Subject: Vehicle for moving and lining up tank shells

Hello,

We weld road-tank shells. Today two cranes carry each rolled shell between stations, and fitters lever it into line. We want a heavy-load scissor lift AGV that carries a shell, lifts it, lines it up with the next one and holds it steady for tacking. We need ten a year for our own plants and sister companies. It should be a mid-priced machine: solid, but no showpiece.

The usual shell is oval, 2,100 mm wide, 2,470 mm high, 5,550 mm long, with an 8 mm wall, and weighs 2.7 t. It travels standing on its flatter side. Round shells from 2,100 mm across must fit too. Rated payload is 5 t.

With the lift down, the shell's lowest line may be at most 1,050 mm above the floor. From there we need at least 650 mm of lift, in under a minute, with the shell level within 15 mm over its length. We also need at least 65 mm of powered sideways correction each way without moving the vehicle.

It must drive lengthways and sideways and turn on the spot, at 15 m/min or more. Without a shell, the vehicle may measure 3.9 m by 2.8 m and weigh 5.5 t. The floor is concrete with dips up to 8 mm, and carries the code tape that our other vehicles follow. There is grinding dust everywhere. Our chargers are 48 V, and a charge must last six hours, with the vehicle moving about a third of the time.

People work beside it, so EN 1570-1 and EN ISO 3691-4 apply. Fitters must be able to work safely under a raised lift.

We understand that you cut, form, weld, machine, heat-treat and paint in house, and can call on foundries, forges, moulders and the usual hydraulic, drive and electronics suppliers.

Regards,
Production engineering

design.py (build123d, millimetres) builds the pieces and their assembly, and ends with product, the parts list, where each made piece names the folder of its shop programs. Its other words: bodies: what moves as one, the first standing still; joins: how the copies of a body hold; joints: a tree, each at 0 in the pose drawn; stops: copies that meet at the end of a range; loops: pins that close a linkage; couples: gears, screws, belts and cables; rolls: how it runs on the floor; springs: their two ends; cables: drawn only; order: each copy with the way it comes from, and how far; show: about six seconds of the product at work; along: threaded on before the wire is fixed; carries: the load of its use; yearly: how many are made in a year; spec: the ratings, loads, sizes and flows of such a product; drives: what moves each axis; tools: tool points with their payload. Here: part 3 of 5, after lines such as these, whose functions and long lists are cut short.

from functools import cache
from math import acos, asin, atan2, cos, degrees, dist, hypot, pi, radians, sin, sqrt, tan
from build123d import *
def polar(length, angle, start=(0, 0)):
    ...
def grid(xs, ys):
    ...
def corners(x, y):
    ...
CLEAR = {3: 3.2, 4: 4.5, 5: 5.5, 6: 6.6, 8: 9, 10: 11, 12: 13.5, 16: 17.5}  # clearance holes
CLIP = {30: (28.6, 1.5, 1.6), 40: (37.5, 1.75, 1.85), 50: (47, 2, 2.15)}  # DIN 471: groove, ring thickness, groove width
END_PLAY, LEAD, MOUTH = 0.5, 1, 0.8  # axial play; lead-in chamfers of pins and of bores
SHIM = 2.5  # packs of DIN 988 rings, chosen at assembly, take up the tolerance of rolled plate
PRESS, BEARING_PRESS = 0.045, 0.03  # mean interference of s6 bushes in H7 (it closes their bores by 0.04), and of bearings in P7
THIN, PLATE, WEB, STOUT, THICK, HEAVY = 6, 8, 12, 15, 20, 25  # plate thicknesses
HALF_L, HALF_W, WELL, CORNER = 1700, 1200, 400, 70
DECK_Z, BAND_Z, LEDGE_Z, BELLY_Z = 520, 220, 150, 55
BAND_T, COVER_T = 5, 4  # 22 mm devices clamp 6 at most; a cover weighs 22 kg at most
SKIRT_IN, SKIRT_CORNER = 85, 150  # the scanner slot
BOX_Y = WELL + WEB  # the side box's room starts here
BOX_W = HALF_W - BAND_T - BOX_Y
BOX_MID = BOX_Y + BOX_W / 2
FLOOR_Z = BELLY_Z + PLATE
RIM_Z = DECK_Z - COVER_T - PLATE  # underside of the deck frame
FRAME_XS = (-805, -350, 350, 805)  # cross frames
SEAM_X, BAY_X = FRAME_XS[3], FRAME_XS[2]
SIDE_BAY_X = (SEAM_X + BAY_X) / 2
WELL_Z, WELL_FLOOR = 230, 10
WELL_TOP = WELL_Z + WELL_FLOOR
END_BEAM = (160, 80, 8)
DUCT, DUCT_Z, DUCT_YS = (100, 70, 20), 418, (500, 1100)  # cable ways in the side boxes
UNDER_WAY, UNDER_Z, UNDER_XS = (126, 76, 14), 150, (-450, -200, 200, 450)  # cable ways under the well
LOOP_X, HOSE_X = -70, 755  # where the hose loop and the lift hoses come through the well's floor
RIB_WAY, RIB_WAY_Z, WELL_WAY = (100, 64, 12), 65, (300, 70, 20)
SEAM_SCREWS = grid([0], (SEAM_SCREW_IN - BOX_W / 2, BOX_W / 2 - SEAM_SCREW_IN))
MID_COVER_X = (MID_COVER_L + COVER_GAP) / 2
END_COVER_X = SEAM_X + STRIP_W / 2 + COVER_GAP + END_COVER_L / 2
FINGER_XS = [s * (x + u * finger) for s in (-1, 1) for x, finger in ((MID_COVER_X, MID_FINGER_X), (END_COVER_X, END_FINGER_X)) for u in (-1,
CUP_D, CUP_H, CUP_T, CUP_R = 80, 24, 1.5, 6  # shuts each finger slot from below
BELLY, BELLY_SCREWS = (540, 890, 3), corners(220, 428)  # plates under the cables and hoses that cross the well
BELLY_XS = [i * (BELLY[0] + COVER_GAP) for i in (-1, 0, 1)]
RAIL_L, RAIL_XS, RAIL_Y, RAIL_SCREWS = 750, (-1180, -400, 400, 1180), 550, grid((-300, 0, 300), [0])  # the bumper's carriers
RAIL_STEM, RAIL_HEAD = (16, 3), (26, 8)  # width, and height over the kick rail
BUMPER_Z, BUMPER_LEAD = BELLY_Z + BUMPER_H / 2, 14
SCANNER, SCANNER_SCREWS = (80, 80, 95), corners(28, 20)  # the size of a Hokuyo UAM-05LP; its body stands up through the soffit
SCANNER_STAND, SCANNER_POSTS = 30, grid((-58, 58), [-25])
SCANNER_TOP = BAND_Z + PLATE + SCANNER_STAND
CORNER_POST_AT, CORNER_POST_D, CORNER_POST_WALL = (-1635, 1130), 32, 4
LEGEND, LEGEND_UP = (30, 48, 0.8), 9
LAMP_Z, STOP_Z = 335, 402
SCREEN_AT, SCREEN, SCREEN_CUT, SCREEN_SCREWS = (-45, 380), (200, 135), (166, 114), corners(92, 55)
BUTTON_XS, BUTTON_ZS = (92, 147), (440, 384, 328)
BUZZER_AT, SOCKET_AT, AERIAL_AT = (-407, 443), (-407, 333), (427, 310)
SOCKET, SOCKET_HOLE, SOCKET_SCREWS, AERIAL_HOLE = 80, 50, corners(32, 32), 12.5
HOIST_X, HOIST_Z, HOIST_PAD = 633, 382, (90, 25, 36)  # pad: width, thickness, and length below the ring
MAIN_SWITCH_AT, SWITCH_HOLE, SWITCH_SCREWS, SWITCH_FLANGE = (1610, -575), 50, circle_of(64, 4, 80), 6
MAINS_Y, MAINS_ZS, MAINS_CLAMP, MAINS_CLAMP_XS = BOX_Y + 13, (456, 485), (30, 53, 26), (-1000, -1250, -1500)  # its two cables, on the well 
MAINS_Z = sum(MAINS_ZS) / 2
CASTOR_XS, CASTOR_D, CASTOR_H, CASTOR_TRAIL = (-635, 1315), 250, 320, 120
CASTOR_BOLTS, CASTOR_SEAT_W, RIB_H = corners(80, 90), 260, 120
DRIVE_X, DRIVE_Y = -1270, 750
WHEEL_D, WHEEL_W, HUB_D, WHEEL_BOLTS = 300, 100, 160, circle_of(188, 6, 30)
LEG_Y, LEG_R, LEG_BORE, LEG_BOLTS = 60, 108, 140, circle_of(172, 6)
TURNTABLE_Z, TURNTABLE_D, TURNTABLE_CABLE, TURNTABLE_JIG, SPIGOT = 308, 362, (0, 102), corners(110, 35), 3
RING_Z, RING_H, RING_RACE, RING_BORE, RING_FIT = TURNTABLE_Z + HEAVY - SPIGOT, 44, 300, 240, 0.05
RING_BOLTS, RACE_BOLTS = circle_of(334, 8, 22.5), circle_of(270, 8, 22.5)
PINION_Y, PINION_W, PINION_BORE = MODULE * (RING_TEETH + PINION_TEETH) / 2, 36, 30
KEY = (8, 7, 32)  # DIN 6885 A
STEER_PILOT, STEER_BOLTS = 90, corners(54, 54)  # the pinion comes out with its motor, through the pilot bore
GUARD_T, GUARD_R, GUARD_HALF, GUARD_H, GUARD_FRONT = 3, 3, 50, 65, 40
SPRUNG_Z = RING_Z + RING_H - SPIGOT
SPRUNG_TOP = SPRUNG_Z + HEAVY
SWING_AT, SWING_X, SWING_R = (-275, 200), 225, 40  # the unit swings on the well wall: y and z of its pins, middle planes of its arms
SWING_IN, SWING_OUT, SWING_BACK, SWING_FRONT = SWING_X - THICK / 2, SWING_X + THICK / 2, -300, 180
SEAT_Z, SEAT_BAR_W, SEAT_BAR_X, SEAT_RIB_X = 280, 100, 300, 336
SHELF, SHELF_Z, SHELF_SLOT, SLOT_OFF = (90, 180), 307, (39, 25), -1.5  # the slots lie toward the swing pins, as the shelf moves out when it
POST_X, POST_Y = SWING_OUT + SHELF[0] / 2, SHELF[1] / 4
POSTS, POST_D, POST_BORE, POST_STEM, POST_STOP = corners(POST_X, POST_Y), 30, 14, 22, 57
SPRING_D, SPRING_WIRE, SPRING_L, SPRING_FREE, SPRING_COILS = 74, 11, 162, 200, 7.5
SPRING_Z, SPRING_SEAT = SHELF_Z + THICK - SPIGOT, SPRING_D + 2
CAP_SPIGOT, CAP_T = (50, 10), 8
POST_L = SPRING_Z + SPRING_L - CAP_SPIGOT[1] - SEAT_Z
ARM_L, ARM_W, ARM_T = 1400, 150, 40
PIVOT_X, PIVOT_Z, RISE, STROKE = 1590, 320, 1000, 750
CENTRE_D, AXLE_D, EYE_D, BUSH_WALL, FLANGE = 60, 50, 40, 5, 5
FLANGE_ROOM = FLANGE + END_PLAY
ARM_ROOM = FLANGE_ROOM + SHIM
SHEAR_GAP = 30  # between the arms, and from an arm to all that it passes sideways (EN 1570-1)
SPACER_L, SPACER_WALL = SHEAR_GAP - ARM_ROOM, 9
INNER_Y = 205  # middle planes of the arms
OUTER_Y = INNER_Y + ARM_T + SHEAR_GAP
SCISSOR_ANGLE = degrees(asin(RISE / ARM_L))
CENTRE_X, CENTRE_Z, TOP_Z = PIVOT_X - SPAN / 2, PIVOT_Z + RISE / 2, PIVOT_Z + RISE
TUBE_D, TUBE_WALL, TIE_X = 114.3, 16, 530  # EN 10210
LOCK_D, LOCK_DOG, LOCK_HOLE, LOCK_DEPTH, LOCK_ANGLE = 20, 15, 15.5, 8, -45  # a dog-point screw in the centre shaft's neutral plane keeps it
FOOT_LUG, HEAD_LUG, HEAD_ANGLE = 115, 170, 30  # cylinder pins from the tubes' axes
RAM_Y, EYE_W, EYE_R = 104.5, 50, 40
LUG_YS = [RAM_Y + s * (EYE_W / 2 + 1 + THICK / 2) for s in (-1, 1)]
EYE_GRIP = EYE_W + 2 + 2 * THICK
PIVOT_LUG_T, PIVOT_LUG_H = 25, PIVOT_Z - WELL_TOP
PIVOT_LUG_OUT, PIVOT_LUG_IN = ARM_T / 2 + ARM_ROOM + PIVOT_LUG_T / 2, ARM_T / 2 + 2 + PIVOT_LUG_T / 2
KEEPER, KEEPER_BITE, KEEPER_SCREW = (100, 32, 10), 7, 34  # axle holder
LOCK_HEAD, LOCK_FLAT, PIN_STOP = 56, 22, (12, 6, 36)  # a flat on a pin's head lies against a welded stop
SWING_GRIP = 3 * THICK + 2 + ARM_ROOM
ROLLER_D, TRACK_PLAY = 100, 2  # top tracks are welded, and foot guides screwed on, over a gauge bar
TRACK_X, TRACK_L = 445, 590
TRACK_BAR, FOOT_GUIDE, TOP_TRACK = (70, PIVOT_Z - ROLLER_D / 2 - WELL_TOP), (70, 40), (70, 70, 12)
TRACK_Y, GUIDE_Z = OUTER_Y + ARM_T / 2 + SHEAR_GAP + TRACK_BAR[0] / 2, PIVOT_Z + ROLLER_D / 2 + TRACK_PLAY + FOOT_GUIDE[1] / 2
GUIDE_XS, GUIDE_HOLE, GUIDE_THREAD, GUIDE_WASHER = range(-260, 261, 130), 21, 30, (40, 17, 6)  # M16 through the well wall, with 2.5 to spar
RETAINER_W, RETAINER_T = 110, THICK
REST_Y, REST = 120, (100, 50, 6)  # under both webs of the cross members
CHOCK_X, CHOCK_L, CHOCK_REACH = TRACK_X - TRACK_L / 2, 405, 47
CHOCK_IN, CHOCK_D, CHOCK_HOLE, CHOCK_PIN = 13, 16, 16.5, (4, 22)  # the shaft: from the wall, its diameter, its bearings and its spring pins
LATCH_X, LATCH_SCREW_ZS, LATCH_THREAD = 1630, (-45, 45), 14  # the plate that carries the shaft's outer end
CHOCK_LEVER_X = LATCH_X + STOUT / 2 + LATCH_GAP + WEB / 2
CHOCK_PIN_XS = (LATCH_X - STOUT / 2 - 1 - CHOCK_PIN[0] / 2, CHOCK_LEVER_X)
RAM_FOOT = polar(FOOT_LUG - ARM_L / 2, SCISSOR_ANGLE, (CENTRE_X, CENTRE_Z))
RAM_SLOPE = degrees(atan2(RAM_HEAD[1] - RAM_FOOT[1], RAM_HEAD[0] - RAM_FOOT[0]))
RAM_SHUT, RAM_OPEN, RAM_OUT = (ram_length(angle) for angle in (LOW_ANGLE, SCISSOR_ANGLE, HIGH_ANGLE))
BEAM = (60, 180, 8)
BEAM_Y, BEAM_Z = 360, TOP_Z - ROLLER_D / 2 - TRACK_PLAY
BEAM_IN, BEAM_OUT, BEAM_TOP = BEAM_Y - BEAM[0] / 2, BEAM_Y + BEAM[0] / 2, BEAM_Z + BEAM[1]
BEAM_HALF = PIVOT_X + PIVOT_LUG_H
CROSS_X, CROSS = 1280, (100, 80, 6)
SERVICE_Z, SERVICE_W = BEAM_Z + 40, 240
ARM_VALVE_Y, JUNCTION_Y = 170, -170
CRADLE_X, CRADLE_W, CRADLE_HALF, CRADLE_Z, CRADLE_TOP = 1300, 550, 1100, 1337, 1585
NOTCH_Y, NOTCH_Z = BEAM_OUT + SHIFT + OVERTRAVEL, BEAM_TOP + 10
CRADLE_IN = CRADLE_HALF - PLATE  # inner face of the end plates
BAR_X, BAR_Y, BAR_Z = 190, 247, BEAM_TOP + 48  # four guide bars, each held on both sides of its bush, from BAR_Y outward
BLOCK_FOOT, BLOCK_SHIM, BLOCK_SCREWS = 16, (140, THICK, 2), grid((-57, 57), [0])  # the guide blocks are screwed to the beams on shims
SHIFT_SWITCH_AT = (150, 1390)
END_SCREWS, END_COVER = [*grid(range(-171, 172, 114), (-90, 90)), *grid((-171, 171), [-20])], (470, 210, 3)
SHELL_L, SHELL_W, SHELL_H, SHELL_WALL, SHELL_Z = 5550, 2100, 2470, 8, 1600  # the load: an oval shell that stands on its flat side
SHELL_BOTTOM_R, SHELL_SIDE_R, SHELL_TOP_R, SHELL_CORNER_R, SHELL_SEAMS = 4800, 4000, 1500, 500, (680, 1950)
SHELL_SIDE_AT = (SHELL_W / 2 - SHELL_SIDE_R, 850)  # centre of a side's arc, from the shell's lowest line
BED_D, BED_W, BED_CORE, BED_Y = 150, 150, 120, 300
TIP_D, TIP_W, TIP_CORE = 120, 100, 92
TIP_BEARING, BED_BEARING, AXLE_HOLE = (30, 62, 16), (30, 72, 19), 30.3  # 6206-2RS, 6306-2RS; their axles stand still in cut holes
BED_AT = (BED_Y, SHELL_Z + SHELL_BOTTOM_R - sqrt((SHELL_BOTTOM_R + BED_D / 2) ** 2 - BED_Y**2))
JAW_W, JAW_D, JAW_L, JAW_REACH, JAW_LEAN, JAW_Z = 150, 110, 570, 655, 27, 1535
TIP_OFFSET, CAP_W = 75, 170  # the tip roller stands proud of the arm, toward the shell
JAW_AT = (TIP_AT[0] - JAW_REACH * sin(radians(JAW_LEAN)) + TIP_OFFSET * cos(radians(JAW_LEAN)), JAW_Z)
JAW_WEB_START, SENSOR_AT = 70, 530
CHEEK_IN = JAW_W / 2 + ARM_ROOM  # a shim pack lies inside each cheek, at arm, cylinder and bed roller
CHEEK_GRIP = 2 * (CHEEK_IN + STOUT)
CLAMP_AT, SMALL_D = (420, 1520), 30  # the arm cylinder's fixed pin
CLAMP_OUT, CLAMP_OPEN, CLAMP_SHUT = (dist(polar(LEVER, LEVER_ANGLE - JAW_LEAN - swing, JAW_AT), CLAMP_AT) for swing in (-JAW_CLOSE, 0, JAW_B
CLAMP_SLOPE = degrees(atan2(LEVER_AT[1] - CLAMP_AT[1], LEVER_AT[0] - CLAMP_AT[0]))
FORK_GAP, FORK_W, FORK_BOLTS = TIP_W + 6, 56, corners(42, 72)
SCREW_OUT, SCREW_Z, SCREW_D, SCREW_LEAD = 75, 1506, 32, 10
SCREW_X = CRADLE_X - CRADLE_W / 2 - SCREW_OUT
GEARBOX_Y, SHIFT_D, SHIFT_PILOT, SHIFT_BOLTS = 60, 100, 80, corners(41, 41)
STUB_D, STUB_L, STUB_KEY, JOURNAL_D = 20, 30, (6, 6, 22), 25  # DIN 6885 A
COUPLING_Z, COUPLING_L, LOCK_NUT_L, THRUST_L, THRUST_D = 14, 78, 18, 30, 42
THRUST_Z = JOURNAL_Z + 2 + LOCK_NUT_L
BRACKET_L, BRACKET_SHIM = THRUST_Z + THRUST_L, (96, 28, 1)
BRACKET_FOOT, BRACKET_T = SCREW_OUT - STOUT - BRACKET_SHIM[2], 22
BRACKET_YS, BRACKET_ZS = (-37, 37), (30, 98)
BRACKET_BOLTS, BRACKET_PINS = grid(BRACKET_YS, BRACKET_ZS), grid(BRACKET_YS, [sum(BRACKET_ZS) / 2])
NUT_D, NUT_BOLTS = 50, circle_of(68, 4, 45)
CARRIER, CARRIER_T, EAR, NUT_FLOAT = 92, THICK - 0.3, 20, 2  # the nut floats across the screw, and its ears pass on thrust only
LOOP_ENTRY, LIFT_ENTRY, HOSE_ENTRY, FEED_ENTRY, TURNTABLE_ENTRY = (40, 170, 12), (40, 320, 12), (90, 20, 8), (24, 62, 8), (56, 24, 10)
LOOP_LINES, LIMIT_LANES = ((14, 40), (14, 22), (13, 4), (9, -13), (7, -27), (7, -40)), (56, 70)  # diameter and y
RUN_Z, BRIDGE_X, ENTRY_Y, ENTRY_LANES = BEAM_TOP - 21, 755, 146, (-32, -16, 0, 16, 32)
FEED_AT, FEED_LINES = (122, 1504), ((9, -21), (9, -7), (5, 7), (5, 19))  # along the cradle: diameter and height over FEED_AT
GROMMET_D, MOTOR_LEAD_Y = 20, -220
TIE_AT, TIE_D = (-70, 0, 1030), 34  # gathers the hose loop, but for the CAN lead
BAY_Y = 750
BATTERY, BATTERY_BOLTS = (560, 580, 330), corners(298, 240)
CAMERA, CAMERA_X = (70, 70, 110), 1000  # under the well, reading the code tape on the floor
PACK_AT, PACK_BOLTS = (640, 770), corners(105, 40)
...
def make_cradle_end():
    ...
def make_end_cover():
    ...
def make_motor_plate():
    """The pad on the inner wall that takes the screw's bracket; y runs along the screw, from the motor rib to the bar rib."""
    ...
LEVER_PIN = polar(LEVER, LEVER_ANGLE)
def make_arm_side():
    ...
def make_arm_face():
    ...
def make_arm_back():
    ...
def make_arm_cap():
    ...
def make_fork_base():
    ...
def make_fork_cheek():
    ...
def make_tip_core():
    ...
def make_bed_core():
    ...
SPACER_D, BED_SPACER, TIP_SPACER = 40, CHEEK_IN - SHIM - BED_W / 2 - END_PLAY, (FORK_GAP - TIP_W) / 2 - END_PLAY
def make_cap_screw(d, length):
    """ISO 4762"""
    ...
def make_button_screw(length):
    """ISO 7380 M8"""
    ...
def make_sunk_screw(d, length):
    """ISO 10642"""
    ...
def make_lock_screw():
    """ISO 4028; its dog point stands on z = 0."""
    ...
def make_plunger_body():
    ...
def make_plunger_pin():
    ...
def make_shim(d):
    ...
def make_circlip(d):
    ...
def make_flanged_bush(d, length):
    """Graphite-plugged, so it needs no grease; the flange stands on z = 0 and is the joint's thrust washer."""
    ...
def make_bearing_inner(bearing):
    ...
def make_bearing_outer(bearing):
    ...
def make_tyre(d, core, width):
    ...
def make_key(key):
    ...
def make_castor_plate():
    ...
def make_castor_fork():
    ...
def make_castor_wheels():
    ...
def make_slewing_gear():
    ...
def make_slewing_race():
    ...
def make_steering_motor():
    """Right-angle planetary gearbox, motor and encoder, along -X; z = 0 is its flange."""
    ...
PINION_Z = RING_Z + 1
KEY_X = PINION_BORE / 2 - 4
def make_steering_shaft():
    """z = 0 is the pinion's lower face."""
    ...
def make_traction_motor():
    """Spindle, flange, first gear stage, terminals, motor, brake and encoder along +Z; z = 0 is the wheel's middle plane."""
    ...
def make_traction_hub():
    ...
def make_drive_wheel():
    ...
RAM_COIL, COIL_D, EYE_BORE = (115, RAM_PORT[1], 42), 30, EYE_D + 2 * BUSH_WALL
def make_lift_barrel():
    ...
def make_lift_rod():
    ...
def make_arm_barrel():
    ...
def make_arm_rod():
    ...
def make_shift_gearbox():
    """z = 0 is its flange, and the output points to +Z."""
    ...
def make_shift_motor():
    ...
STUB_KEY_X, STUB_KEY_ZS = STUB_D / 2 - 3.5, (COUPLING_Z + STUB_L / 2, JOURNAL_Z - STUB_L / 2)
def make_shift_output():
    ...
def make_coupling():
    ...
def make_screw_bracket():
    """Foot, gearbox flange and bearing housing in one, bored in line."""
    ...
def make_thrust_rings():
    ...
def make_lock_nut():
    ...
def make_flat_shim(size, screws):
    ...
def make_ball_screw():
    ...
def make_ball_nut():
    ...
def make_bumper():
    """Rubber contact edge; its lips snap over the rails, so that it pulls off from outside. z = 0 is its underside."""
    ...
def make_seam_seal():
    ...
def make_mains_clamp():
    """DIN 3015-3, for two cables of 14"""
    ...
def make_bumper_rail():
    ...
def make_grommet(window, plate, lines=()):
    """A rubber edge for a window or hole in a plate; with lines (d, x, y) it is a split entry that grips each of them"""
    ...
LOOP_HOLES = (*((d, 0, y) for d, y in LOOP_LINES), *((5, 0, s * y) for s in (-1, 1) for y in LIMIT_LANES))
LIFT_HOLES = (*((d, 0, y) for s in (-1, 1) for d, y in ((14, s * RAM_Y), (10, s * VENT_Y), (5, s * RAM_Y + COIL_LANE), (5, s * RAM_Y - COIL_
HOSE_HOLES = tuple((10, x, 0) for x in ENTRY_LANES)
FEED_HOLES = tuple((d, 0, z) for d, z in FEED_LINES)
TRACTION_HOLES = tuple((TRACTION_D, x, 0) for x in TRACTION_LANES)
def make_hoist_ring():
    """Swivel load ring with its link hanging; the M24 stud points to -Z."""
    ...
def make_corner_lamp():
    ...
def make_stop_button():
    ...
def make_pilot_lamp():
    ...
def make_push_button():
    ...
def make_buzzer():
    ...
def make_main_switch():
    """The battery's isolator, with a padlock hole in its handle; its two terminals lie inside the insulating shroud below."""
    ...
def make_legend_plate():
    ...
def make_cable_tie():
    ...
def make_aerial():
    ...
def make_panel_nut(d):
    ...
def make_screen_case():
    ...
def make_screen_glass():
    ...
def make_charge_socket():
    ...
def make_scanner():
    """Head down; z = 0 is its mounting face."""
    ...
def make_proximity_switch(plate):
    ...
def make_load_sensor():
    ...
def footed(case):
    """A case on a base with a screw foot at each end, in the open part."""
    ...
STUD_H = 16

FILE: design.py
def make_studded(case, studs, barrier=False):
    """Contactor, fuse holder or bus bar block; each M8 stud is under an insulating boot."""
    with BuildPart() as part:
        footed(case)
        if barrier:
            block(-case[0] / 2, case[0] / 2, -2, 2, case[2], case[2] + 2 * STUD_H)
        rod(14, case[2], case[2] + STUD_H, studs)
    return part.part


CONTACTOR_STUDS, FUSE_STUDS, BUSBAR_STUDS = [(-22, 0), (22, 0)], grid((-33, -11, 11, 33), [0]), grid(range(-105, 106, 30), (-14, 14))


def make_terminal_block():
    length, width, height = TERMINALS
    with BuildPart() as part:
        footed(TERMINALS)
        for x in range(-190, 191, 20):
            block(x - 1, x + 1, -width / 2, width / 2, height - 14, height, CUT)
    return part.part


def make_wire_encoder():
    length, _, height = ENCODER_CASE
    with BuildPart() as part:
        footed(ENCODER_CASE)
        rod(58, 35, 55, [(0, 45)], Plane.XZ)
        rod(14, height, height + 20)
    return part.part


def make_code_camera():
    with BuildPart() as part:
        footed(CAMERA)
        rod(50, CAMERA[2], CAMERA[2] + 20)
        rod(42, CAMERA[2] + 16, CAMERA[2] + 20, mode=CUT)
    return part.part


WIRE_END = 10


def make_wire_end():
    with BuildPart() as part:
        rod(5, -CROSS[2], 0)
        with BuildSketch():
            RegularPolygon(4, 6, major_radius=False)
        extrude(amount=WIRE_END)
    return part.part


def make_arm_valve():
    with BuildPart() as part:
        footed(ARM_VALVE)
        rod(32, -ARM_VALVE[1] / 2 - 50, -ARM_VALVE[1] / 2, grid((-54, -18, 18, 54), [38]), Plane.XZ)  # solenoids
    return part.part


def make_junction_box():
    length, width, height = JUNCTION
    with BuildPart() as part:
        footed(JUNCTION)
        block(-length / 2 - 2, length / 2 + 2, -width / 2 - 2, width / 2 + 2, height - 12, height)
    return part.part


BATTERY_POLES, POLE_Z, POLE_FUSE = [(-230, -200), (-170, -200)], FLOOR_Z + BATTERY[2] + STUD_H, (70, 26)
BMS_PLUG = (146, -200)


def make_battery_fuse():
    """Its tongue is screwed onto the plus pole; the cable starts on top of its far end."""
    reach, height = POLE_FUSE
    with BuildPart() as part:
        block(-14, 14, -14, 20, 0, FOOT_T)
        block(-20, 20, 20, reach + 18, -STUD_H, height)
        rod(CLEAR[8], 0, FOOT_T, mode=CUT)
    return part.part


def make_battery():
    w, d, h = BATTERY
    with BuildPart() as part:
        block(-w / 2, w / 2, -d / 2, d / 2, 0, h)
        block(-w / 2 - 34, w / 2 + 34, -d / 2, d / 2, 0, PLATE)
        rod(CLEAR[8], 0, PLATE, BATTERY_BOLTS, mode=CUT)
        rod(30, h, h + STUD_H, BATTERY_POLES)
        rod(20, h, h + STUD_H, [BMS_PLUG])
        rod(8, h, h + STUD_H, BATTERY_POLES[:1], mode=CUT)
        for x in (-w / 2 + 30, w / 2 - 42):  # lifting handles
            block(x, x + 12, -70, 70, h, h + 35)
            block(x, x + 12, -58, 58, h, h + 23, CUT)
    return part.part

def make_power_pack():
    """Tank, pump block and motor along Y, on a foot."""
    with BuildPart() as part:
        block(-125, 125, -58, 58, 0, PLATE)
        block(-75, 75, -55, 45, PLATE, 260)
        with BuildSketch(Plane.XZ.offset(-305)):
            with Locations((0, 170)):
                RectangleRounded(270, 310, 30)
        extrude(amount=250)
        rod(140, -55, -45, [(0, 160)], Plane.XZ)
        rod(160, 55, 305, [(0, 160)], Plane.XZ)
        rod(50, 325, 355, [(0, 240)])  # filler and breather
        block(-45, 45, -200, -120, 230, 280)  # starting contactor
        rod(CLEAR[8], 0, PLATE, PACK_BOLTS, mode=CUT)
    return part.part


def make_manifold():
    """Lift valves, flow divider and trim valves; at its outer end, the hand pump and the cock that lower the lift without power."""
    with BuildPart() as part:
        block(-55, 55, -MANIFOLD_L / 2, MANIFOLD_L / 2, 0, 120)
        block(-20, 20, -MANIFOLD_L / 2 - 28, MANIFOLD_L / 2 + 28, 0, PLATE)
        rod(42, 120, 190, grid([-22], (-105, -35, 35, 105)))
        rod(36, -MANIFOLD_L / 2 - 70, -MANIFOLD_L / 2, [(-28, 85)], Plane.XZ)  # hand pump
        rod(16, 85, 300, [(-28, MANIFOLD_L / 2 + 55)])
        rod(26, 220, 320, [(-28, MANIFOLD_L / 2 + 55)])
        rod(20, -MANIFOLD_L / 2 - 40, -MANIFOLD_L / 2, [(28, 85)], Plane.XZ)  # lowering cock
        rod(40, -MANIFOLD_L / 2 - 60, -MANIFOLD_L / 2 - 40, [(28, 85)], Plane.XZ)
        rod(CLEAR[8], 0, PLATE, MANIFOLD_BOLTS, mode=CUT)
    return part.part


def make_shell():
    """The load: an oval tank shell along Z with its long weld seams; y = 0 is its lowest line."""
    x, y = SHELL_SIDE_AT

    def corner(centre, r, side):
        """Where the side's arc meets the arc of radius r about (0, centre)."""
        d = hypot(x, centre - y)
        return polar(SHELL_SIDE_R, degrees(atan2(centre - y, -x) + side * acos((SHELL_SIDE_R**2 + d**2 - r**2) / (2 * SHELL_SIDE_R * d))), SHELL_SIDE_AT)

    a, b, c, d = mirrored([corner(SHELL_BOTTOM_R, SHELL_BOTTOM_R, -1), corner(SHELL_H - SHELL_TOP_R, SHELL_TOP_R, 1)])
    with BuildSketch() as oval:
        with BuildLine():
            for arc in ((a, (SHELL_W / 2, y), b), (b, (0, SHELL_H), c), (c, (-SHELL_W / 2, y), d), (d, (0, 0), a)):
                ThreePointArc(*arc)
        make_face()
        fillet(oval.vertices(), SHELL_CORNER_R)
    with BuildPart() as part:
        with BuildSketch():
            add(oval.sketch)
            offset(amount=-SHELL_WALL, mode=CUT)
            holes(14, [(-x - sqrt((SHELL_SIDE_R + 4) ** 2 - (z - y) ** 2), z) for z in SHELL_SEAMS])
        extrude(amount=SHELL_L / 2, both=True)
    return part.part


# ---------------------------------------------------------------- places
def facing(point, way):
    """Puts a piece's +Z along way."""
    return Plane(point, x_dir=(0, 1, 0) if abs(way[0]) > 0.9 else (1, 0, 0), z_dir=way).location


def at(places, z=0, turn=Rot()):
    return [Pos(x, y, z) * turn for x, y in places]


def each(*levels):
    """Every combination of the places on each level, the first level outermost."""
    found = [Location()]
    for level in levels:
        found = [a * b for a in found for b in (level if isinstance(level, list) else [level])]
    return found


FLIP, ALONG, ACROSS = Rot(180, 0, 0), Rot(90, 0, 0), Plane.YZ.location  # ALONG: a plate's x along X; ACROSS: along Y
BOTH = [Rot(), FLIP]
ENDS = [Rot(), Rot(0, 0, 180)]  # the machine repeats when it is turned half round
FAR, NEAR = ENDS
PANEL = NEAR * SIDE_FACE.location
CORNERS = each(ENDS, [face.location for face in CORNER_FACES])
CASTORS = each(ENDS, at(grid(CASTOR_XS, [BOX_MID]), CASTOR_H))
DRIVES = each(ENDS, Pos(DRIVE_X, DRIVE_Y, 0))
HUBS = each(DRIVES, Pos(0, 0, WHEEL_D / 2) * Rot(-90, 0, 0) * Rot(0, 0, 180))
PINIONS = each(DRIVES, Pos(0, PINION_Y, PINION_Z))
# The swing pins, from under their heads: +Z toward the middle of the unit, -X toward the well wall
SWING_PINS = each(DRIVES, Pos(0, *SWING_AT) * ACROSS, BOTH, Pos(0, 0, SWING_IN - 2 - THICK) * FLIP)
SWING_BUSHES = each(DRIVES, Pos(0, *SWING_AT) * ACROSS, BOTH, Pos(0, 0, SWING_OUT))
CASTOR_RIBS = each(CASTORS, at(grid((-110, 110), [0]), THICK, ACROSS))
RIBS = [*CASTOR_RIBS, *each(DRIVES, at(grid((-SEAT_RIB_X, SEAT_RIB_X), [BOX_MID - DRIVE_Y]), SEAT_Z, ACROSS))]
DUCTS = [*grid(FRAME_XS, (-DUCT_YS[0], DUCT_YS[0])), *grid((-BAY_X, BAY_X), [-DUCT_YS[1]])]
OUTER = each(ENDS, Pos(CENTRE_X, 0, CENTRE_Z) * ALONG * Rot(0, 0, SCISSOR_ANGLE))
INNER = each(ENDS, Pos(CENTRE_X, 0, CENTRE_Z) * ALONG * Rot(0, 0, -SCISSOR_ANGLE))
HEADS = each(INNER, Rot(0, 0, 180 - HEAD_ANGLE))
FEET, TOPS = (each(arms, Pos(-ARM_L / 2, 0, 0)) for arms in (OUTER, INNER))
RAMS = each(ENDS, [Pos(RAM_FOOT[0], y, RAM_FOOT[1]) * ALONG * Rot(0, 0, RAM_SLOPE) for y in (-RAM_Y, RAM_Y)])
RAM_PINS = [*each(FEET, Pos(FOOT_LUG, 0, 0), BOTH, Pos(0, 0, RAM_Y - EYE_GRIP / 2) * FLIP), *each(HEADS, Pos(HEAD_LUG, 0, 0), BOTH, Pos(0, 0, RAM_Y - EYE_GRIP / 2) * FLIP)]
# The fixed pivots, +Z toward the middle and -Y toward the plate that carries the lugs: four feet, then four tops
PIVOTS = [end * Plane((PIVOT_X, s * y, z), x_dir=Vector(up).cross(Vector(0, -s, 0)), z_dir=(0, -s, 0)).location
          for y, z, up in ((INNER_Y, PIVOT_Z, (0, 0, 1)), (OUTER_Y, TOP_Z, (-1, 0, 0))) for end in ENDS for s in (-1, 1)]
PIVOT_FACES = [pivot * Pos(0, 0, PIVOT_LUG_IN + PIVOT_LUG_T / 2) * Rot(0, 0, turn) for pivot, turn in zip(PIVOTS, (*[0] * 6, 90, -90))]
LUG_PAIR = [Pos(0, 0, -PIVOT_LUG_OUT), Pos(0, 0, PIVOT_LUG_IN)]
CENTRES = each(INNER, Rot(0, 0, LOCK_ANGLE))
CRADLES = each(ENDS, Pos(CRADLE_X, 0, 0))
BAR_FACES = each(CRADLES, ENDS, [Pos(x, -NOTCH_Y - STOUT, BAR_Z) * ALONG for x in (-BAR_X, BAR_X)])
KEEPERS = each([*PIVOT_FACES, *BAR_FACES], Pos(0, keeper_screws(AXLE_D)[0][1], 0))
ROLLERS = [*each(FEET, BOTH, Pos(0, 0, OUTER_Y + ARM_T / 2 + SHEAR_GAP)), *each(TOPS, BOTH, Pos(0, 0, INNER_Y + ARM_T / 2 + SHEAR_GAP))]
QUARTERS = each(ENDS, [Pos(TRACK_X, 0, 0) * turn for turn in ENDS])  # the four tracks, +Y outward
GUIDES = each(QUARTERS, Pos(0, WELL - FOOT_GUIDE[0] / 2, GUIDE_Z) * ACROSS)
GUIDE_BOLTS = each(GUIDES, GUIDE_BACK.location, at(grid([0], GUIDE_XS), WEB))
# Along the four chock shafts, +X toward the wall and +Y up; after its turn, +Z points to the end of the well
CHOCK_ROOTS, CHOCK_STOPS, LATCHES, LEVERS, COLLARS = (each(ENDS, Pos(x, 0, PIVOT_Z), ENDS, Pos(0, WELL - CHOCK_IN, 0) * ACROSS) for x in (CHOCK_X, CHOCK_X - HEAVY / 2, LATCH_X, CHOCK_LEVER_X, CHOCK_PIN_XS[0]))
CHOCK_TURNS = BOTH * 2
CHOCK_SHAFTS = [place * Rot(0, 0, PARKED + 90) * turn for place, turn in zip(CHOCK_ROOTS, CHOCK_TURNS)]
PLUNGERS = [place * Pos(*LATCH_AT) * turn * Pos(0, 0, WEB / 2) for place, turn in zip(LEVERS, CHOCK_TURNS)]
CHOCK_SWITCHES = [place * Pos(*LATCH_SWITCH_AT) * turn * FLIP * Pos(0, 0, STOUT / 2) for place, turn in zip(LATCHES, CHOCK_TURNS)]
SCANNERS = each(ENDS, SCANNER_PLACE * Pos(0, 0, SCANNER_TOP))
SEAMS = each(ENDS, Pos(0, BOX_MID, RIM_Z))
MAINS_CLAMPS = each(NEAR, [facing((x, BOX_Y, MAINS_Z), (0, 1, 0)) for x in MAINS_CLAMP_XS])
BRIDGES, INNER_WALLS = each(ENDS, Pos(BRIDGE_X, 0, 0) * ACROSS), each(CRADLES, Pos(-WALL_X - THIN / 2, 0, 0) * ACROSS)
SIDES = each(CRADLES, ENDS, ACROSS)  # the four halves of the cradles: x outward, y up
PIN_TURNS = BOTH * 2  # every pin's head lies toward the end of the machine
JAWS = each(SIDES, Pos(*JAW_AT, 0) * Rot(0, 0, -JAW_LEAN))
CLAMPS = each(SIDES, Pos(*CLAMP_AT, 0) * Rot(0, 0, CLAMP_SLOPE))
TIPS, BEDS = each(JAWS, Pos(-TIP_OFFSET, JAW_REACH, 0)), each(SIDES, Pos(*BED_AT, 0))
JAW_TOPS = each(JAWS, Pos(0, JAW_L, 0) * Rot(-90, 0, 0))
SENSORS = each(JAWS, Pos(JAW_D / 2, SENSOR_AT, 0) * Rot(0, 90, 0))
CRADLE_ENDS = each(CRADLES, ENDS, Pos(0, -CRADLE_IN, CRADLE_MID) * ALONG)
BARS = each(CRADLES, [Pos(x, 0, BAR_Z) * ALONG for x in (-BAR_X, BAR_X)])
BLOCKS = each(BARS, [Pos(0, 0, BEAM_Y), Pos(0, 0, -BEAM_Y)])
BLOCK_SEATS = each(BLOCKS, Pos(0, BEAM_TOP - BAR_Z, 0) * Rot(-90, 0, 0))
FEEDS = each(CRADLES, [Pos(-FEED_AT[0], s * (y + STOUT / 2), FEED_AT[1]) * ALONG for s, y in ((1, GEARBOX_Y), *grid((1, -1), (BAR_Y, NOTCH_Y)))])
SHIFTS = each(ENDS, facing((SCREW_X, GEARBOX_Y, SCREW_Z), (0, 1, 0)))
BRACKET_FEET = each(SHIFTS, ACROSS)  # +Z toward the cradle
NUTS = each(ENDS, facing((SCREW_X, BEAM_Y, SCREW_Z), (0, 1, 0)))
CONTROL, POWER = NEAR * Pos(0, BAY_Y, TRAY_Z), NEAR * Pos(SIDE_BAY_X, BAY_Y, TRAY_Z)
SERVICE = Pos(0, 0, SERVICE_Z + PLATE)
ENCODERS = each(ENDS, Pos(CROSS_X, 0, WELL_TOP))
LIMITS = each(GUIDES[::2], [Pos(x, FOOT_GUIDE[1] / 2, z) * Rot(-90, 0, 0) for x, z in GUIDE_SWITCHES])
SHIFT_SWITCHES = each(CRADLES, [facing((-SHIFT_SWITCH_AT[0], s * (NOTCH_Y + STOUT), SHIFT_SWITCH_AT[1]), (0, s, 0)) for s in (1, -1)])
CAMERAS = each(ENDS, Pos(CAMERA_X, 0, WELL_Z) * FLIP)
RAILS = each(ENDS, [face.location * Pos(x, BUMPER_Z, 0) for face, places in KICK_FACES for x in places])
POLE = Pos(0, BAY_Y, POLE_Z) * Pos(*BATTERY_POLES[0])
LAMPS, STOPS = (each(CORNERS, Pos(0, z, 0)) for z in (LAMP_Z, STOP_Z))
LEGENDS = each(PANEL, at(grid(BUTTON_XS, BUTTON_ZS)))
PILOTS, BUTTONS = (each(PANEL, at(grid([x], BUTTON_ZS), LEGEND[2])) for x in BUTTON_XS)
BUZZER, AERIAL, MAIN_SWITCH = PANEL * Pos(*BUZZER_AT, 0), PANEL * Pos(*AERIAL_AT, 0), Pos(*MAIN_SWITCH_AT, DECK_Z)
HOISTS = each(ENDS, SIDE_FACE.location, at(BAND_HOLES[0][1]))


def pins(places, grip):
    return [place * turn * Pos(0, 0, grip / 2) for place, turn in zip(places, PIN_TURNS)]


# The headed pins: where their heads lie, their diameter and their grip
PINNED = {
    "Cylinder pin": (RAM_PINS, EYE_D, EYE_GRIP),
    "Swing pin": (SWING_PINS, EYE_D, SWING_GRIP),
    **{name: (pins(places, grip), d, grip) for name, places, d, grip in (
        ("Arm pin", JAWS, EYE_D, CHEEK_GRIP), ("Cheek pin", CLAMPS, SMALL_D, CHEEK_GRIP), ("Lever pin", each(JAWS, Pos(*LEVER_PIN, 0)), SMALL_D, JAW_W),
        ("Tip axle", TIPS, SMALL_D, FORK_GAP + 2 * PLATE), ("Bed axle", BEDS, SMALL_D, CHEEK_GRIP))}}
TIP_BEARINGS, BED_BEARINGS = (each(places, BOTH, Pos(0, 0, width / 2 - bearing[2])) for places, width, bearing in ((TIPS, TIP_W, TIP_BEARING), (BEDS, BED_W, BED_BEARING)))


def shims(pin):
    heads, d, grip = PINNED[pin]
    return copies(make_shim(d), heads, Pos(0, 0, -grip - SHIM))


def clips(pin):
    heads, d, grip = PINNED[pin]
    return copies(make_circlip(d), heads, Pos(0, 0, -grip - SHIM - END_PLAY - CLIP[d][1]))


def copies(piece, *levels):
    return [place * piece for place in each(*levels)]


if __name__ == "__main__":
    assembly = Compound(children=[
        *copies(make_cross_frame(), at(grid((-BAY_X, BAY_X), [0]), 0, ACROSS)),  # Cross frame
        *copies(make_arched_frame(), ENDS, Pos(-SEAM_X, 0, 0) * ACROSS),  # Arched frame
        *copies(make_well_wall(), ENDS, Pos(0, WELL + WEB / 2, 0) * ALONG),  # Well wall
        *copies(make_end_beam(), ENDS, Pos(HALF_L - SKIRT_IN - END_BEAM[0] / 2, 0, WELL_Z - END_BEAM[1] / 2) * ALONG),  # End beam
        *copies(make_floor_rib(), ENDS, Pos(CROSS_X, 0, WELL_Z - RIB_H / 2) * ALONG),  # Floor rib
        Pos(0, 0, WELL_Z) * make_well_floor(),  # Well floor-1
        FAR * Pos(0, 0, BELLY_Z) * make_battery_floor(),  # Battery floor-1
        NEAR * Pos(0, 0, BELLY_Z) * make_control_floor(),  # Control floor-1
        *copies(make_ledge(), ENDS, Pos(0, 0, LEDGE_Z - PLATE)),  # Ledge
        *copies(make_kick_rail(), ENDS, Pos(0, 0, BELLY_Z)),  # Kick rail
        *copies(make_skirt(), ENDS, Pos(0, 0, LEDGE_Z)),  # Skirt
        *copies(make_soffit(), ENDS, Pos(0, 0, BAND_Z)),  # Soffit
        *copies(make_corner_post(), ENDS, Pos(*CORNER_POST_AT, LEDGE_Z)),  # Corner post
        FAR * Pos(0, 0, BAND_Z) * make_rear_band(),  # Rear band-1
        NEAR * Pos(0, 0, BAND_Z) * make_panel_band(),  # Panel band-1
        *copies(make_hoist_pad(), HOISTS, Pos(0, 0, -BAND_T - HOIST_PAD[1])),  # Hoist pad
        *copies(make_swing_lug(), SWING_PINS, [Pos(0, 0, -THICK / 2), Pos(0, 0, THICK / 2 - SWING_GRIP)]),  # Swing lug
        *copies(make_castor_seat(), CASTORS),  # Castor seat
        *copies(make_seat_bar(), DRIVES, [Pos(SEAT_BAR_X, BOX_MID - DRIVE_Y, SEAT_Z - THICK), Pos(-SEAT_BAR_X, BOX_MID - DRIVE_Y, SEAT_Z) * Rot(0, 180, 0)]),  # Seat bar
        *copies(make_seat_rib(), RIBS),  # Seat rib
        *copies(make_deck_frame(), ENDS, Pos(0, 0, RIM_Z)),  # Deck frame
        *copies(make_deck_strip(), ENDS, at(grid((-SEAM_X, SEAM_X), [BOX_MID]), DECK_Z - COVER_T)),  # Deck strip
        *copies(make_seam_cleat(), SEAMS, ENDS, Pos(0, -BOX_W / 2, -PLATE)),  # Seam cleat
        *copies(make_seam_bar(), SEAMS),  # Seam bar
        *copies(make_seam_web(), SEAMS, ACROSS),  # Seam web
        *copies(make_sunk_screw(5, 12), SEAMS, at(SEAM_SCREWS, THIN)),  # Seam screw
        *copies(make_seam_seal(), SEAMS, Pos(0, 0, THIN)),  # Seam seal
        Pos(*MAIN_SWITCH_AT, RIM_Z - THIN) * make_switch_seat(),  # Switch seat-1
        Pos(*MAIN_SWITCH_AT, RIM_Z) * make_switch_pad(),  # Switch pad-1
        *copies(make_track_bar(), QUARTERS, Pos(0, TRACK_Y, WELL_TOP + TRACK_BAR[1] / 2) * ACROSS),  # Track bar
        *copies(make_foot_guide(), GUIDES),  # Foot guide
        *copies(sleeve(*GUIDE_WASHER, 0), GUIDE_BOLTS),  # Guide washer
        *copies(make_cap_screw(16, 40), GUIDE_BOLTS, Pos(0, 0, GUIDE_WASHER[2])),  # Guide screw
        *copies(make_chock_stop(), CHOCK_STOPS),  # Chock stop
        *copies(make_chock(), ENDS, at(grid([CHOCK_X], (WELL - CHOCK_IN, CHOCK_IN - WELL)), PIVOT_Z, ALONG)),  # Chock
        *copies(make_chock_shaft(), CHOCK_SHAFTS),  # Chock shaft
        *copies(make_latch_plate(), LATCHES),  # Latch plate
        *copies(make_cap_screw(6, 20), LATCHES, LATCH_BACK.location, at(grid(LATCH_SCREW_ZS, [0]), WEB)),  # Latch screw
        *copies(make_chock_lever(), LEVERS),  # Chock lever
        *copies(sleeve(CHOCK_PIN[0] + 0.04, 2.4, CHOCK_PIN[1], 0), [*COLLARS, *LEVERS], LEVER_CROSS.offset(-CHOCK_PIN[1] / 2).location),  # Chock pin
        *copies(make_plunger_body(), PLUNGERS),  # Plunger body
        *copies(make_plunger_pin(), PLUNGERS),  # Plunger pin
        *copies(make_proximity_switch(STOUT), CHOCK_SWITCHES),  # Chock switch
        *copies(make_rest_post(), at(corners(CROSS_X, REST_Y), WELL_TOP)),  # Rest post
        *copies(make_pivot_lug(), PIVOTS[:6], LUG_PAIR),  # Pivot lug
        *copies(make_float_lug(), PIVOTS[6:], LUG_PAIR),  # Float lug
        *copies(make_middle_cover(), ENDS, at(grid((-MID_COVER_X, MID_COVER_X), [BOX_MID]), DECK_Z - COVER_T)),  # Middle cover
        *copies(make_castor_cover(), ENDS, Pos(END_COVER_X, BOX_MID, DECK_Z - COVER_T)),  # Castor cover
        FAR * Pos(-END_COVER_X, BOX_MID, DECK_Z - COVER_T) * make_drive_cover(),  # Drive cover-1
        NEAR * Pos(-END_COVER_X, BOX_MID, DECK_Z - COVER_T) * make_switch_cover(),  # Switch cover-1
        *copies(make_finger_cup(), ENDS, at(grid(FINGER_XS, [BOX_MID]), DECK_Z - COVER_T - CUP_H)),  # Finger cup
        *copies(make_sunk_screw(5, 10), ENDS, at(COVER_SCREWS, DECK_Z)),  # Cover screw
        *copies(make_belly_plate(), at(grid(BELLY_XS, [0]), BELLY_Z - BELLY[2])),  # Belly plate
        *copies(make_button_screw(12), at(BELLY_BOLTS, BELLY_Z - BELLY[2], FLIP)),  # Belly screw
        *copies(make_grommet(UNDER_WAY, WEB), ENDS, Pos(0, WELL + WEB / 2, UNDER_Z) * ALONG, at(grid(UNDER_XS, [0]))),  # Grommet
        *copies(make_grommet(DUCT, WEB), at(DUCTS, DUCT_Z, ACROSS)),  # Duct grommet
        *copies(make_grommet(RIB_WAY, WEB), CASTOR_RIBS, Pos(DUCT_YS[0] - BOX_MID, RIB_WAY_Z, 0)),  # Rib grommet
        *copies(make_grommet(LIFT_ENTRY, WELL_FLOOR, LIFT_HOLES), ENDS, Pos(HOSE_X, 0, WELL_Z + WELL_FLOOR / 2)),  # Lift entry
        Pos(LOOP_X, 0, WELL_Z + WELL_FLOOR / 2) * make_grommet(LOOP_ENTRY, WELL_FLOOR, LOOP_HOLES),  # Floor entry-1
        *copies(make_grommet(WELL_WAY, WEB, ((6, 0, 0),)), ENDS, Pos(SEAM_X, 0, UNDER_Z) * ACROSS),  # Well entry
        SERVICE * Pos(0, 0, -PLATE / 2) * make_grommet(LOOP_ENTRY, PLATE, LOOP_HOLES[:len(LOOP_LINES)]),  # Frame entry-1
        *copies(make_grommet(HOSE_ENTRY, THIN, HOSE_HOLES), [*BRIDGES, *INNER_WALLS], at(grid((-ENTRY_Y, ENTRY_Y), [RUN_Z]))),  # Hose entry
        *copies(make_grommet((GROMMET_D,), THIN, ((10, 0, 0),)), INNER_WALLS, Pos(MOTOR_LEAD_Y, SCREW_Z, 0)),  # Motor grommet
        *copies(make_grommet(FEED_ENTRY, STOUT, FEED_HOLES), FEEDS),  # Lead grommet
        *copies(make_grommet(TURNTABLE_ENTRY, HEAVY, TRACTION_HOLES), DRIVES, Pos(*TURNTABLE_CABLE, TURNTABLE_Z + HEAVY / 2)),  # Turntable grommet
        Pos(*TIE_AT) * make_cable_tie(),  # Cable tie-1
        *copies(make_bumper(), ENDS, Pos(0, 0, BELLY_Z)),  # Bumper
        *copies(make_bumper_rail(), RAILS),  # Bumper rail
        *copies(make_sunk_screw(6, 16), RAILS, at(RAIL_SCREWS, RAIL_HEAD[1])),  # Bumper screw
        *copies(make_hoist_ring(), HOISTS),  # Hoist ring
        *copies(make_scanner(), SCANNERS),  # Scanner
        *copies(make_scanner_plate(), SCANNERS),  # Scanner plate
        *copies(make_cap_screw(5, 12), SCANNERS, at(SCANNER_SCREWS, THIN)),  # Scanner screw
        *copies(sleeve(18, 8.4, SCANNER_STAND, 0), SCANNERS, at(SCANNER_POSTS, -SCANNER_STAND)),  # Scanner spacer
        *copies(make_cap_screw(8, 45), SCANNERS, at(SCANNER_POSTS, THIN)),  # Spacer screw
        *copies(make_code_camera(), CAMERAS),  # Code camera
        *copies(make_cap_screw(5, 12), CAMERAS, at(feet(CAMERA), FOOT_T)),  # Camera screw
        *copies(make_corner_lamp(), LAMPS),  # Corner lamp
        *copies(make_stop_button(), STOPS),  # Stop button
        *copies(make_legend_plate(), LEGENDS),  # Legend plate
        PILOTS[0] * make_pilot_lamp(),  # Ready lamp-1
        PILOTS[1] * make_pilot_lamp(),  # Warning lamp-1
        PILOTS[2] * make_pilot_lamp(),  # Power lamp-1
        *copies(make_push_button(), BUTTONS),  # Push button
        BUZZER * make_buzzer(),  # Buzzer-1
        MAIN_SWITCH * make_main_switch(),  # Main switch-1
        *copies(make_cap_screw(5, 12), MAIN_SWITCH, at(SWITCH_SCREWS, SWITCH_FLANGE)),  # Switch screw
        *copies(make_mains_clamp(), MAINS_CLAMPS),  # Cable clamp
        *copies(make_cap_screw(8, 35), MAINS_CLAMPS, Pos(0, 0, MAINS_CLAMP[2])),  # Clamp screw
        *copies(make_panel_nut(22), [*LAMPS, *STOPS, *LEGENDS, BUZZER], Pos(0, 0, -BAND_T) * FLIP),  # Panel nut
        AERIAL * make_aerial(),  # Aerial-1
        AERIAL * Pos(0, 0, -BAND_T) * FLIP * make_panel_nut(12),  # Aerial nut-1
        PANEL * Pos(*SCREEN_AT, 0) * make_screen_case(),  # Screen case-1
        PANEL * Pos(*SCREEN_AT, 0) * make_screen_glass(),  # Screen glass-1
        *copies(make_cap_screw(4, 12), PANEL, at(shifted(SCREEN_SCREWS, SCREEN_AT), -BAND_T, FLIP)),  # Screen screw
        PANEL * Pos(*SOCKET_AT, 0) * make_charge_socket(),  # Charge socket-1

        *copies(make_cap_screw(5, 12), PANEL, at(shifted(SOCKET_SCREWS, SOCKET_AT), 6)),  # Socket screw

        *copies(make_castor_plate(), CASTORS),  # Castor plate
        *copies(make_castor_fork(), CASTORS),  # Castor fork
        *copies(make_castor_wheels(), CASTORS, Pos(-CASTOR_TRAIL, 0, CASTOR_D / 2 - CASTOR_H) * ALONG),  # Castor wheels
        *copies(make_cap_screw(16, 40), CASTORS, at(CASTOR_BOLTS, THICK)),  # Castor bolt
        *copies(make_sprung_plate(), DRIVES, Pos(0, 0, SPRUNG_TOP) * Rot(0, 180, 0)),  # Sprung plate
        *copies(make_swing_arm(), DRIVES, at(grid((SWING_X, -SWING_X), [0]), 0, ACROSS)),  # Swing arm
        *copies(make_swing_web(), DRIVES, Pos(0, SWING_BACK + 1.5 * WEB, 0) * ALONG),  # Swing web
        *copies(make_spring_shelf(), DRIVES, at(grid((POST_X, -POST_X), [0]), SHELF_Z, Rot(0, 0, 90))),  # Spring shelf
        *copies(make_steering_stop(), DRIVES, Pos(0, 0, (TURNTABLE_Z + RING_Z) / 2), [Rot(), Rot(0, 180, 0)]),  # Steering stop
        *copies(make_pinion_guard(), DRIVES, Pos(0, PINION_Y, SPRUNG_Z - GUARD_H)),  # Pinion guard
        *copies(make_flanged_bush(EYE_D, THICK), SWING_BUSHES),  # Swing bush
        *copies(make_shim(EYE_D), SWING_BUSHES, Pos(0, 0, FLANGE_ROOM)),  # Lug shim
        *copies(make_swing_pin(), SWING_PINS),  # Swing pin
        *shims("Swing pin"),  # Swing shim
        *clips("Swing pin"),  # Swing clip
        *copies(make_spring(), DRIVES, at(POSTS, SPRING_Z)),  # Spring
        *copies(make_spring_post(), DRIVES, at(POSTS, SEAT_Z)),  # Spring post
        *copies(make_spring_cap(), DRIVES, at(POSTS, SEAT_Z + POST_L)),  # Spring cap
        *copies(make_cap_screw(12, 240), DRIVES, at(POSTS, SPRING_Z + SPRING_L + CAP_T)),  # Post screw
        *copies(make_slewing_race(), DRIVES, Pos(0, 0, RING_Z)),  # Slewing race
        *copies(make_slewing_gear(), DRIVES, Pos(0, 0, RING_Z)),  # Slewing gear
        *copies(make_cap_screw(12, 45), DRIVES, at(RACE_BOLTS, SPRUNG_TOP)),  # Race screw
        *copies(make_cap_screw(12, 45), DRIVES, at(RING_BOLTS, TURNTABLE_Z, FLIP)),  # Ring screw
        *copies(make_steering_motor(), DRIVES, Pos(0, PINION_Y, SPRUNG_TOP)),  # Steering motor
        *copies(make_cap_screw(8, 30), DRIVES, at(shifted(STEER_BOLTS, (0, PINION_Y)), SPRUNG_TOP + 12)),  # Steering screw
        *copies(make_steering_shaft(), PINIONS),  # Steering shaft
        *copies(make_key(KEY), PINIONS, Pos(KEY_X, 0, PINION_W / 2)),  # Key
        *copies(make_pinion(), PINIONS),  # Pinion
        *copies(sleeve(40, 11, 5, 0), PINIONS, FLIP),  # Pinion washer
        *copies(make_cap_screw(10, 25), PINIONS, Pos(0, 0, -5) * FLIP),  # Pinion screw
        *copies(make_turntable(), DRIVES, Pos(0, 0, TURNTABLE_Z)),  # Turntable
        *copies(make_wheel_leg(), HUBS, Pos(0, 0, LEG_Y + THICK / 2)),  # Wheel leg
        *copies(make_gusset(), DRIVES, [Pos(x, LEG_Y + THICK, TURNTABLE_Z) * ACROSS * FLIP for x in (-95, 95)]),  # Gusset
        *copies(make_traction_motor(), HUBS),  # Traction motor
        *copies(make_cap_screw(12, 35), HUBS, at(LEG_BOLTS, LEG_Y + THICK)),  # Leg screw
        *copies(make_traction_hub(), HUBS),  # Traction hub
        *copies(make_drive_wheel(), HUBS),  # Drive wheel
        *copies(make_cap_screw(12, 35), HUBS, at(WHEEL_BOLTS, -10, FLIP)),  # Wheel screw

        *copies(make_outer_arm(), OUTER, BOTH, Pos(0, 0, OUTER_Y)),  # Outer arm
        *copies(make_foot_tube(), FEET),  # Foot tube
        *copies(make_foot_lug(), FEET, BOTH, [Pos(0, 0, y) for y in LUG_YS]),  # Foot lug
        *copies(make_inner_arm(), INNER, BOTH, Pos(0, 0, INNER_Y)),  # Inner arm
        *copies(make_inner_tube(), INNER, at(grid((-ARM_L / 2, TIE_X), [0]))),  # Inner tube
        *copies(make_centre_tube(), CENTRES),  # Centre tube
        *copies(make_head_lug(), HEADS, BOTH, [Pos(0, 0, y) for y in LUG_YS]),  # Head lug
        *copies(make_flanged_bush(CENTRE_D, ARM_T), OUTER, BOTH, Pos(0, 0, OUTER_Y - ARM_T / 2) * FLIP),  # Centre bush
        *copies(make_centre_spacer(), INNER, BOTH, Pos(0, 0, INNER_Y + ARM_T / 2)),  # Centre spacer
        *copies(make_shim(CENTRE_D), INNER, BOTH, Pos(0, 0, INNER_Y + ARM_T / 2 + SPACER_L)),  # Centre shim
        *copies(make_centre_shaft(), CENTRES),  # Centre shaft
        *copies(make_lock_screw(), CENTRES, ACROSS * Pos(0, 0, CENTRE_D / 2 - LOCK_DEPTH)),  # Lock screw
        *copies(make_flanged_bush(AXLE_D, ARM_T), PIVOTS, Pos(0, 0, -ARM_T / 2) * FLIP),  # Pivot bush
        *copies(make_shim(AXLE_D), PIVOTS, Pos(0, 0, -ARM_T / 2 - ARM_ROOM)),  # Pivot shim
        *copies(make_pivot_pin(), PIVOT_FACES),  # Pivot pin
        *copies(make_keeper(), KEEPERS),  # Keeper
        *copies(make_cap_screw(10, 30), KEEPERS, at(grid((-KEEPER_SCREW, KEEPER_SCREW), [0]), KEEPER[2])),  # Keeper screw
        *copies(make_foot_axle(), FEET),  # Foot axle
        *copies(make_top_axle(), TOPS),  # Top axle
        *copies(make_track_roller(), ROLLERS),  # Track roller
        *copies(make_flanged_bush(AXLE_D, ARM_T), ROLLERS, FLIP),  # Roller bush
        *copies(make_axle_spacer(), ROLLERS, Pos(0, 0, -SHEAR_GAP)),  # Axle spacer
        *copies(make_shim(AXLE_D), ROLLERS, Pos(0, 0, -ARM_ROOM)),  # Roller shim
        *copies(make_circlip(AXLE_D), ROLLERS, Pos(0, 0, ARM_T + END_PLAY)),  # Roller clip
        *copies(make_lift_barrel(), RAMS),  # Lift barrel
        *copies(make_lift_rod(), RAMS, Pos(RAM_OPEN, 0, 0)),  # Lift rod
        *copies(sleeve(EYE_BORE + PRESS, EYE_D, EYE_W, 0.5), RAMS, at(grid((0, RAM_OPEN), [0]), -EYE_W / 2)),  # Eye bush
        *copies(make_cylinder_pin(), RAM_PINS),  # Cylinder pin
        *copies(make_pin_stop(), [*RAM_PINS, *SWING_PINS], Pos(-LOCK_FLAT - END_PLAY - PIN_STOP[0] / 2, 0, PIN_STOP[1] / 2) * ALONG),  # Pin stop
        *shims("Cylinder pin"),  # Cylinder shim
        *clips("Cylinder pin"),  # Cylinder clip
        *copies(make_wire_encoder(), ENCODERS),  # Wire encoder
        *copies(make_cap_screw(5, 12), ENCODERS, at(feet(ENCODER_CASE), FOOT_T)),  # Encoder screw
        *copies(make_proximity_switch(FOOT_GUIDE[1]), LIMITS),  # Limit switch

        *copies(make_side_beam(), ENDS, Pos(0, BEAM_Y, BEAM_Z + BEAM[1] / 2) * ACROSS),  # Side beam
        *copies(make_frame_end(), ENDS, Pos(BEAM_HALF, 0, BEAM_Z + BEAM[1] / 2) * ACROSS),  # Frame end
        *copies(make_cross_member(), ENDS, Pos(CROSS_X, 0, BEAM_TOP - CROSS[1] / 2) * ALONG),  # Cross member
        *copies(make_hose_bridge(), BRIDGES),  # Hose bridge
        *copies(make_wire_end(), ENDS, Pos(CROSS_X, 0, BEAM_TOP - CROSS[1]) * FLIP),  # Wire end
        *copies(make_top_track(), QUARTERS, Pos(0, BEAM_IN, TOP_Z + ROLLER_D / 2) * Rot(0, 0, 180) * ACROSS),  # Top track
        *copies(make_retainer(), QUARTERS, Pos(0, RETAINER_Y, BEAM_Z - RETAINER_T / 2) * ACROSS),  # Retainer
        Pos(0, 0, SERVICE_Z) * make_service_plate(),  # Service plate-1
        SERVICE * Pos(0, ARM_VALVE_Y, 0) * make_arm_valve(),  # Arm valve-1
        SERVICE * Pos(0, JUNCTION_Y, 0) * make_junction_box(),  # Junction box-1
        *copies(make_cap_screw(5, 12), SERVICE, at(SERVICE_SCREWS, FOOT_T)),  # Service screw
        *copies(make_guide_block(), BLOCKS),  # Guide block
        *copies(make_flat_shim(BLOCK_SHIM, BLOCK_SCREWS), BLOCK_SEATS),  # Block shim
        *copies(make_cap_screw(10, 30), BLOCK_SEATS, at(BLOCK_SCREWS, BLOCK_SHIM[2] + BLOCK_FOOT)),  # Block screw
        *copies(make_flanged_bush(AXLE_D, THICK), BARS, BOTH, Pos(0, 0, BEAM_Y + THICK / 2)),  # Guide bush
        *copies(make_nut_fork(), ENDS, at(grid([SCREW_X + s * (CARRIER / 2 + NUT_FLOAT + STOUT / 2) for s in (-1, 1)], [BEAM_Y]), SCREW_Z, ACROSS)),  # Nut fork
        *copies(make_nut_carrier(), NUTS),  # Nut carrier
        *copies(make_ball_nut(), NUTS, Pos(0, 0, CARRIER_T / 2)),  # Ball nut
        *copies(make_cap_screw(8, 30), NUTS, at(NUT_BOLTS, CARRIER_T / 2 + 14)),  # Nut screw

        *copies(make_cheek(), SIDES, Pos(0, 0, CHEEK_IN + STOUT / 2)),  # Cheek
        *copies(make_bulkhead(), CRADLES, ENDS, Pos(0, NOTCH_Y + STOUT / 2, 0) * ALONG),  # Bulkhead
        *copies(make_bar_rib(), CRADLES, ENDS, [Pos(0, s * (BAR_Y + STOUT / 2), 0) * ALONG for s in (1, -1)]),  # Bar rib
        *copies(make_inner_wall(), INNER_WALLS),  # Inner wall
        *copies(make_outer_wall(), CRADLES, Pos(WALL_X + THIN / 2, 0, 0) * ACROSS),  # Outer wall
        *copies(make_cradle_top(), SIDES, Pos(0, 0, (CRADLE_W - TOP_STRIP_W) / 2)),  # Cradle top
        *copies(make_cradle_end(), CRADLE_ENDS),  # Cradle end
        *copies(make_end_cover(), CRADLE_ENDS, Pos(0, 0, PLATE)),  # End cover
        *copies(make_button_screw(12), CRADLE_ENDS, at(END_SCREWS, PLATE + END_COVER[2])),  # End screw
        *copies(make_guide_bar(), BAR_FACES),  # Guide bar
        *copies(make_proximity_switch(STOUT), SHIFT_SWITCHES),  # Shift switch
        *copies(make_motor_plate(), BRACKET_FEET, Pos(0, 0, SCREW_OUT - STOUT)),  # Motor plate
        *copies(make_motor_rib(), CRADLES, Pos(0, GEARBOX_Y + STOUT / 2, 0) * NEAR * ALONG),  # Motor rib
        *copies(make_flat_shim(BRACKET_SHIM, grid(BRACKET_YS, [0])), BRACKET_FEET, at(grid([0], BRACKET_ZS), BRACKET_FOOT)),  # Bracket shim
        *copies(make_screw_bracket(), SHIFTS),  # Screw bracket
        *copies(make_thrust_rings(), SHIFTS),  # Thrust rings
        *copies(make_cap_screw(10, 35), BRACKET_FEET, at(BRACKET_BOLTS, BRACKET_FOOT - BRACKET_T, FLIP)),  # Bracket screw
        *copies(sleeve(8.04, 5, 36, 0), BRACKET_FEET, at(BRACKET_PINS, BRACKET_FOOT - BRACKET_T)),  # Bracket pin
        *copies(make_shift_gearbox(), SHIFTS),  # Shift gearbox
        *copies(make_shift_motor(), SHIFTS),  # Shift motor
        *copies(make_cap_screw(8, 25), SHIFTS, at(SHIFT_BOLTS, -WEB, FLIP)),  # Shift screw
        *copies(make_shift_output(), SHIFTS),  # Shift output
        *copies(make_ball_screw(), SHIFTS),  # Ball screw
        *copies(make_lock_nut(), SHIFTS, Pos(0, 0, THRUST_Z - LOCK_NUT_L)),  # Lock nut
        *copies(make_coupling(), SHIFTS, Pos(0, 0, COUPLING_Z)),  # Coupling
        *copies(make_key(STUB_KEY), SHIFTS, [Pos(STUB_KEY_X, 0, z) for z in STUB_KEY_ZS]),  # Coupling key
        *copies(make_arm_side(), JAWS, [Pos(0, 0, s * (JAW_W - STOUT) / 2) for s in (1, -1)]),  # Arm side
        *copies(make_arm_face(), JAWS, Pos(JAW_D / 2 - PLATE, 0, 0) * Rot(0, 90, 0)),  # Arm face
        *copies(make_arm_back(), JAWS, Pos(-JAW_D / 2, 0, 0) * Rot(0, 90, 0)),  # Arm back
        *copies(make_arm_cap(), JAW_TOPS),  # Arm cap
        *copies(make_flanged_bush(EYE_D, STOUT), JAWS, BOTH, Pos(0, 0, JAW_W / 2)),  # Arm bush
        *copies(make_shim(EYE_D), JAWS, BOTH, Pos(0, 0, CHEEK_IN - SHIM)),  # Bush shim
        *copies(make_shim(SMALL_D), CLAMPS, BOTH, Pos(0, 0, CHEEK_IN - SHIM)),  # Eye shim
        *copies(make_shim(SMALL_D), BEDS, BOTH, Pos(0, 0, CHEEK_IN - SHIM)),  # Spacer shim
        *copies(make_load_sensor(), SENSORS),  # Load sensor
        *copies(make_fork_base(), JAW_TOPS, Pos(0, 0, WEB)),  # Fork base
        *copies(make_fork_cheek(), TIPS, [Pos(0, 0, s * (FORK_GAP + PLATE) / 2) for s in (1, -1)]),  # Fork cheek
        *copies(make_cap_screw(8, 18), JAW_TOPS, at(FORK_BOLTS, WEB + PLATE)),  # Fork screw
        *copies(make_arm_barrel(), CLAMPS),  # Arm barrel
        *copies(make_arm_rod(), CLAMPS, Pos(CLAMP_OPEN, 0, 0)),  # Arm rod
        *copies(make_arm_pin(), PINNED["Arm pin"][0]),  # Arm pin
        *shims("Arm pin"),  # Arm shim
        *clips("Arm pin"),  # Arm clip
        *copies(make_cheek_pin(), PINNED["Cheek pin"][0]),  # Cheek pin
        *shims("Cheek pin"),  # Cheek shim
        *clips("Cheek pin"),  # Cheek clip
        *copies(make_lever_pin(), PINNED["Lever pin"][0]),  # Lever pin
        *shims("Lever pin"),  # Lever shim
        *clips("Lever pin"),  # Lever clip
        *copies(make_tip_axle(), PINNED["Tip axle"][0]),  # Tip axle
        *shims("Tip axle"),  # Tip shim
        *clips("Tip axle"),  # Tip clip
        *copies(make_bed_axle(), PINNED["Bed axle"][0]),  # Bed axle
        *shims("Bed axle"),  # Bed shim
        *clips("Bed axle"),  # Bed clip
        *copies(make_tip_core(), TIPS),  # Tip core
        *copies(make_tyre(TIP_D, TIP_CORE, TIP_W), TIPS),  # Tip tyre
        *copies(make_bed_core(), BEDS),  # Bed core
        *copies(make_tyre(BED_D, BED_CORE, BED_W), BEDS),  # Bed tyre
        *copies(make_bearing_inner(TIP_BEARING), TIP_BEARINGS),  # Bearing inner
        *copies(make_bearing_outer(TIP_BEARING), TIP_BEARINGS),  # Bearing outer
        *copies(make_bearing_inner(BED_BEARING), BED_BEARINGS),  # Bed bearing inner
        *copies(make_bearing_outer(BED_BEARING), BED_BEARINGS),  # Bed bearing outer
        *copies(sleeve(SPACER_D, SMALL_D, TIP_SPACER, 0), TIPS, BOTH, Pos(0, 0, TIP_W / 2)),  # Tip spacer
        *copies(sleeve(SPACER_D, SMALL_D, BED_SPACER, 0), BEDS, BOTH, Pos(0, 0, BED_W / 2)),  # Bed spacer

        Pos(0, BAY_Y, FLOOR_Z) * make_battery(),  # Battery-1
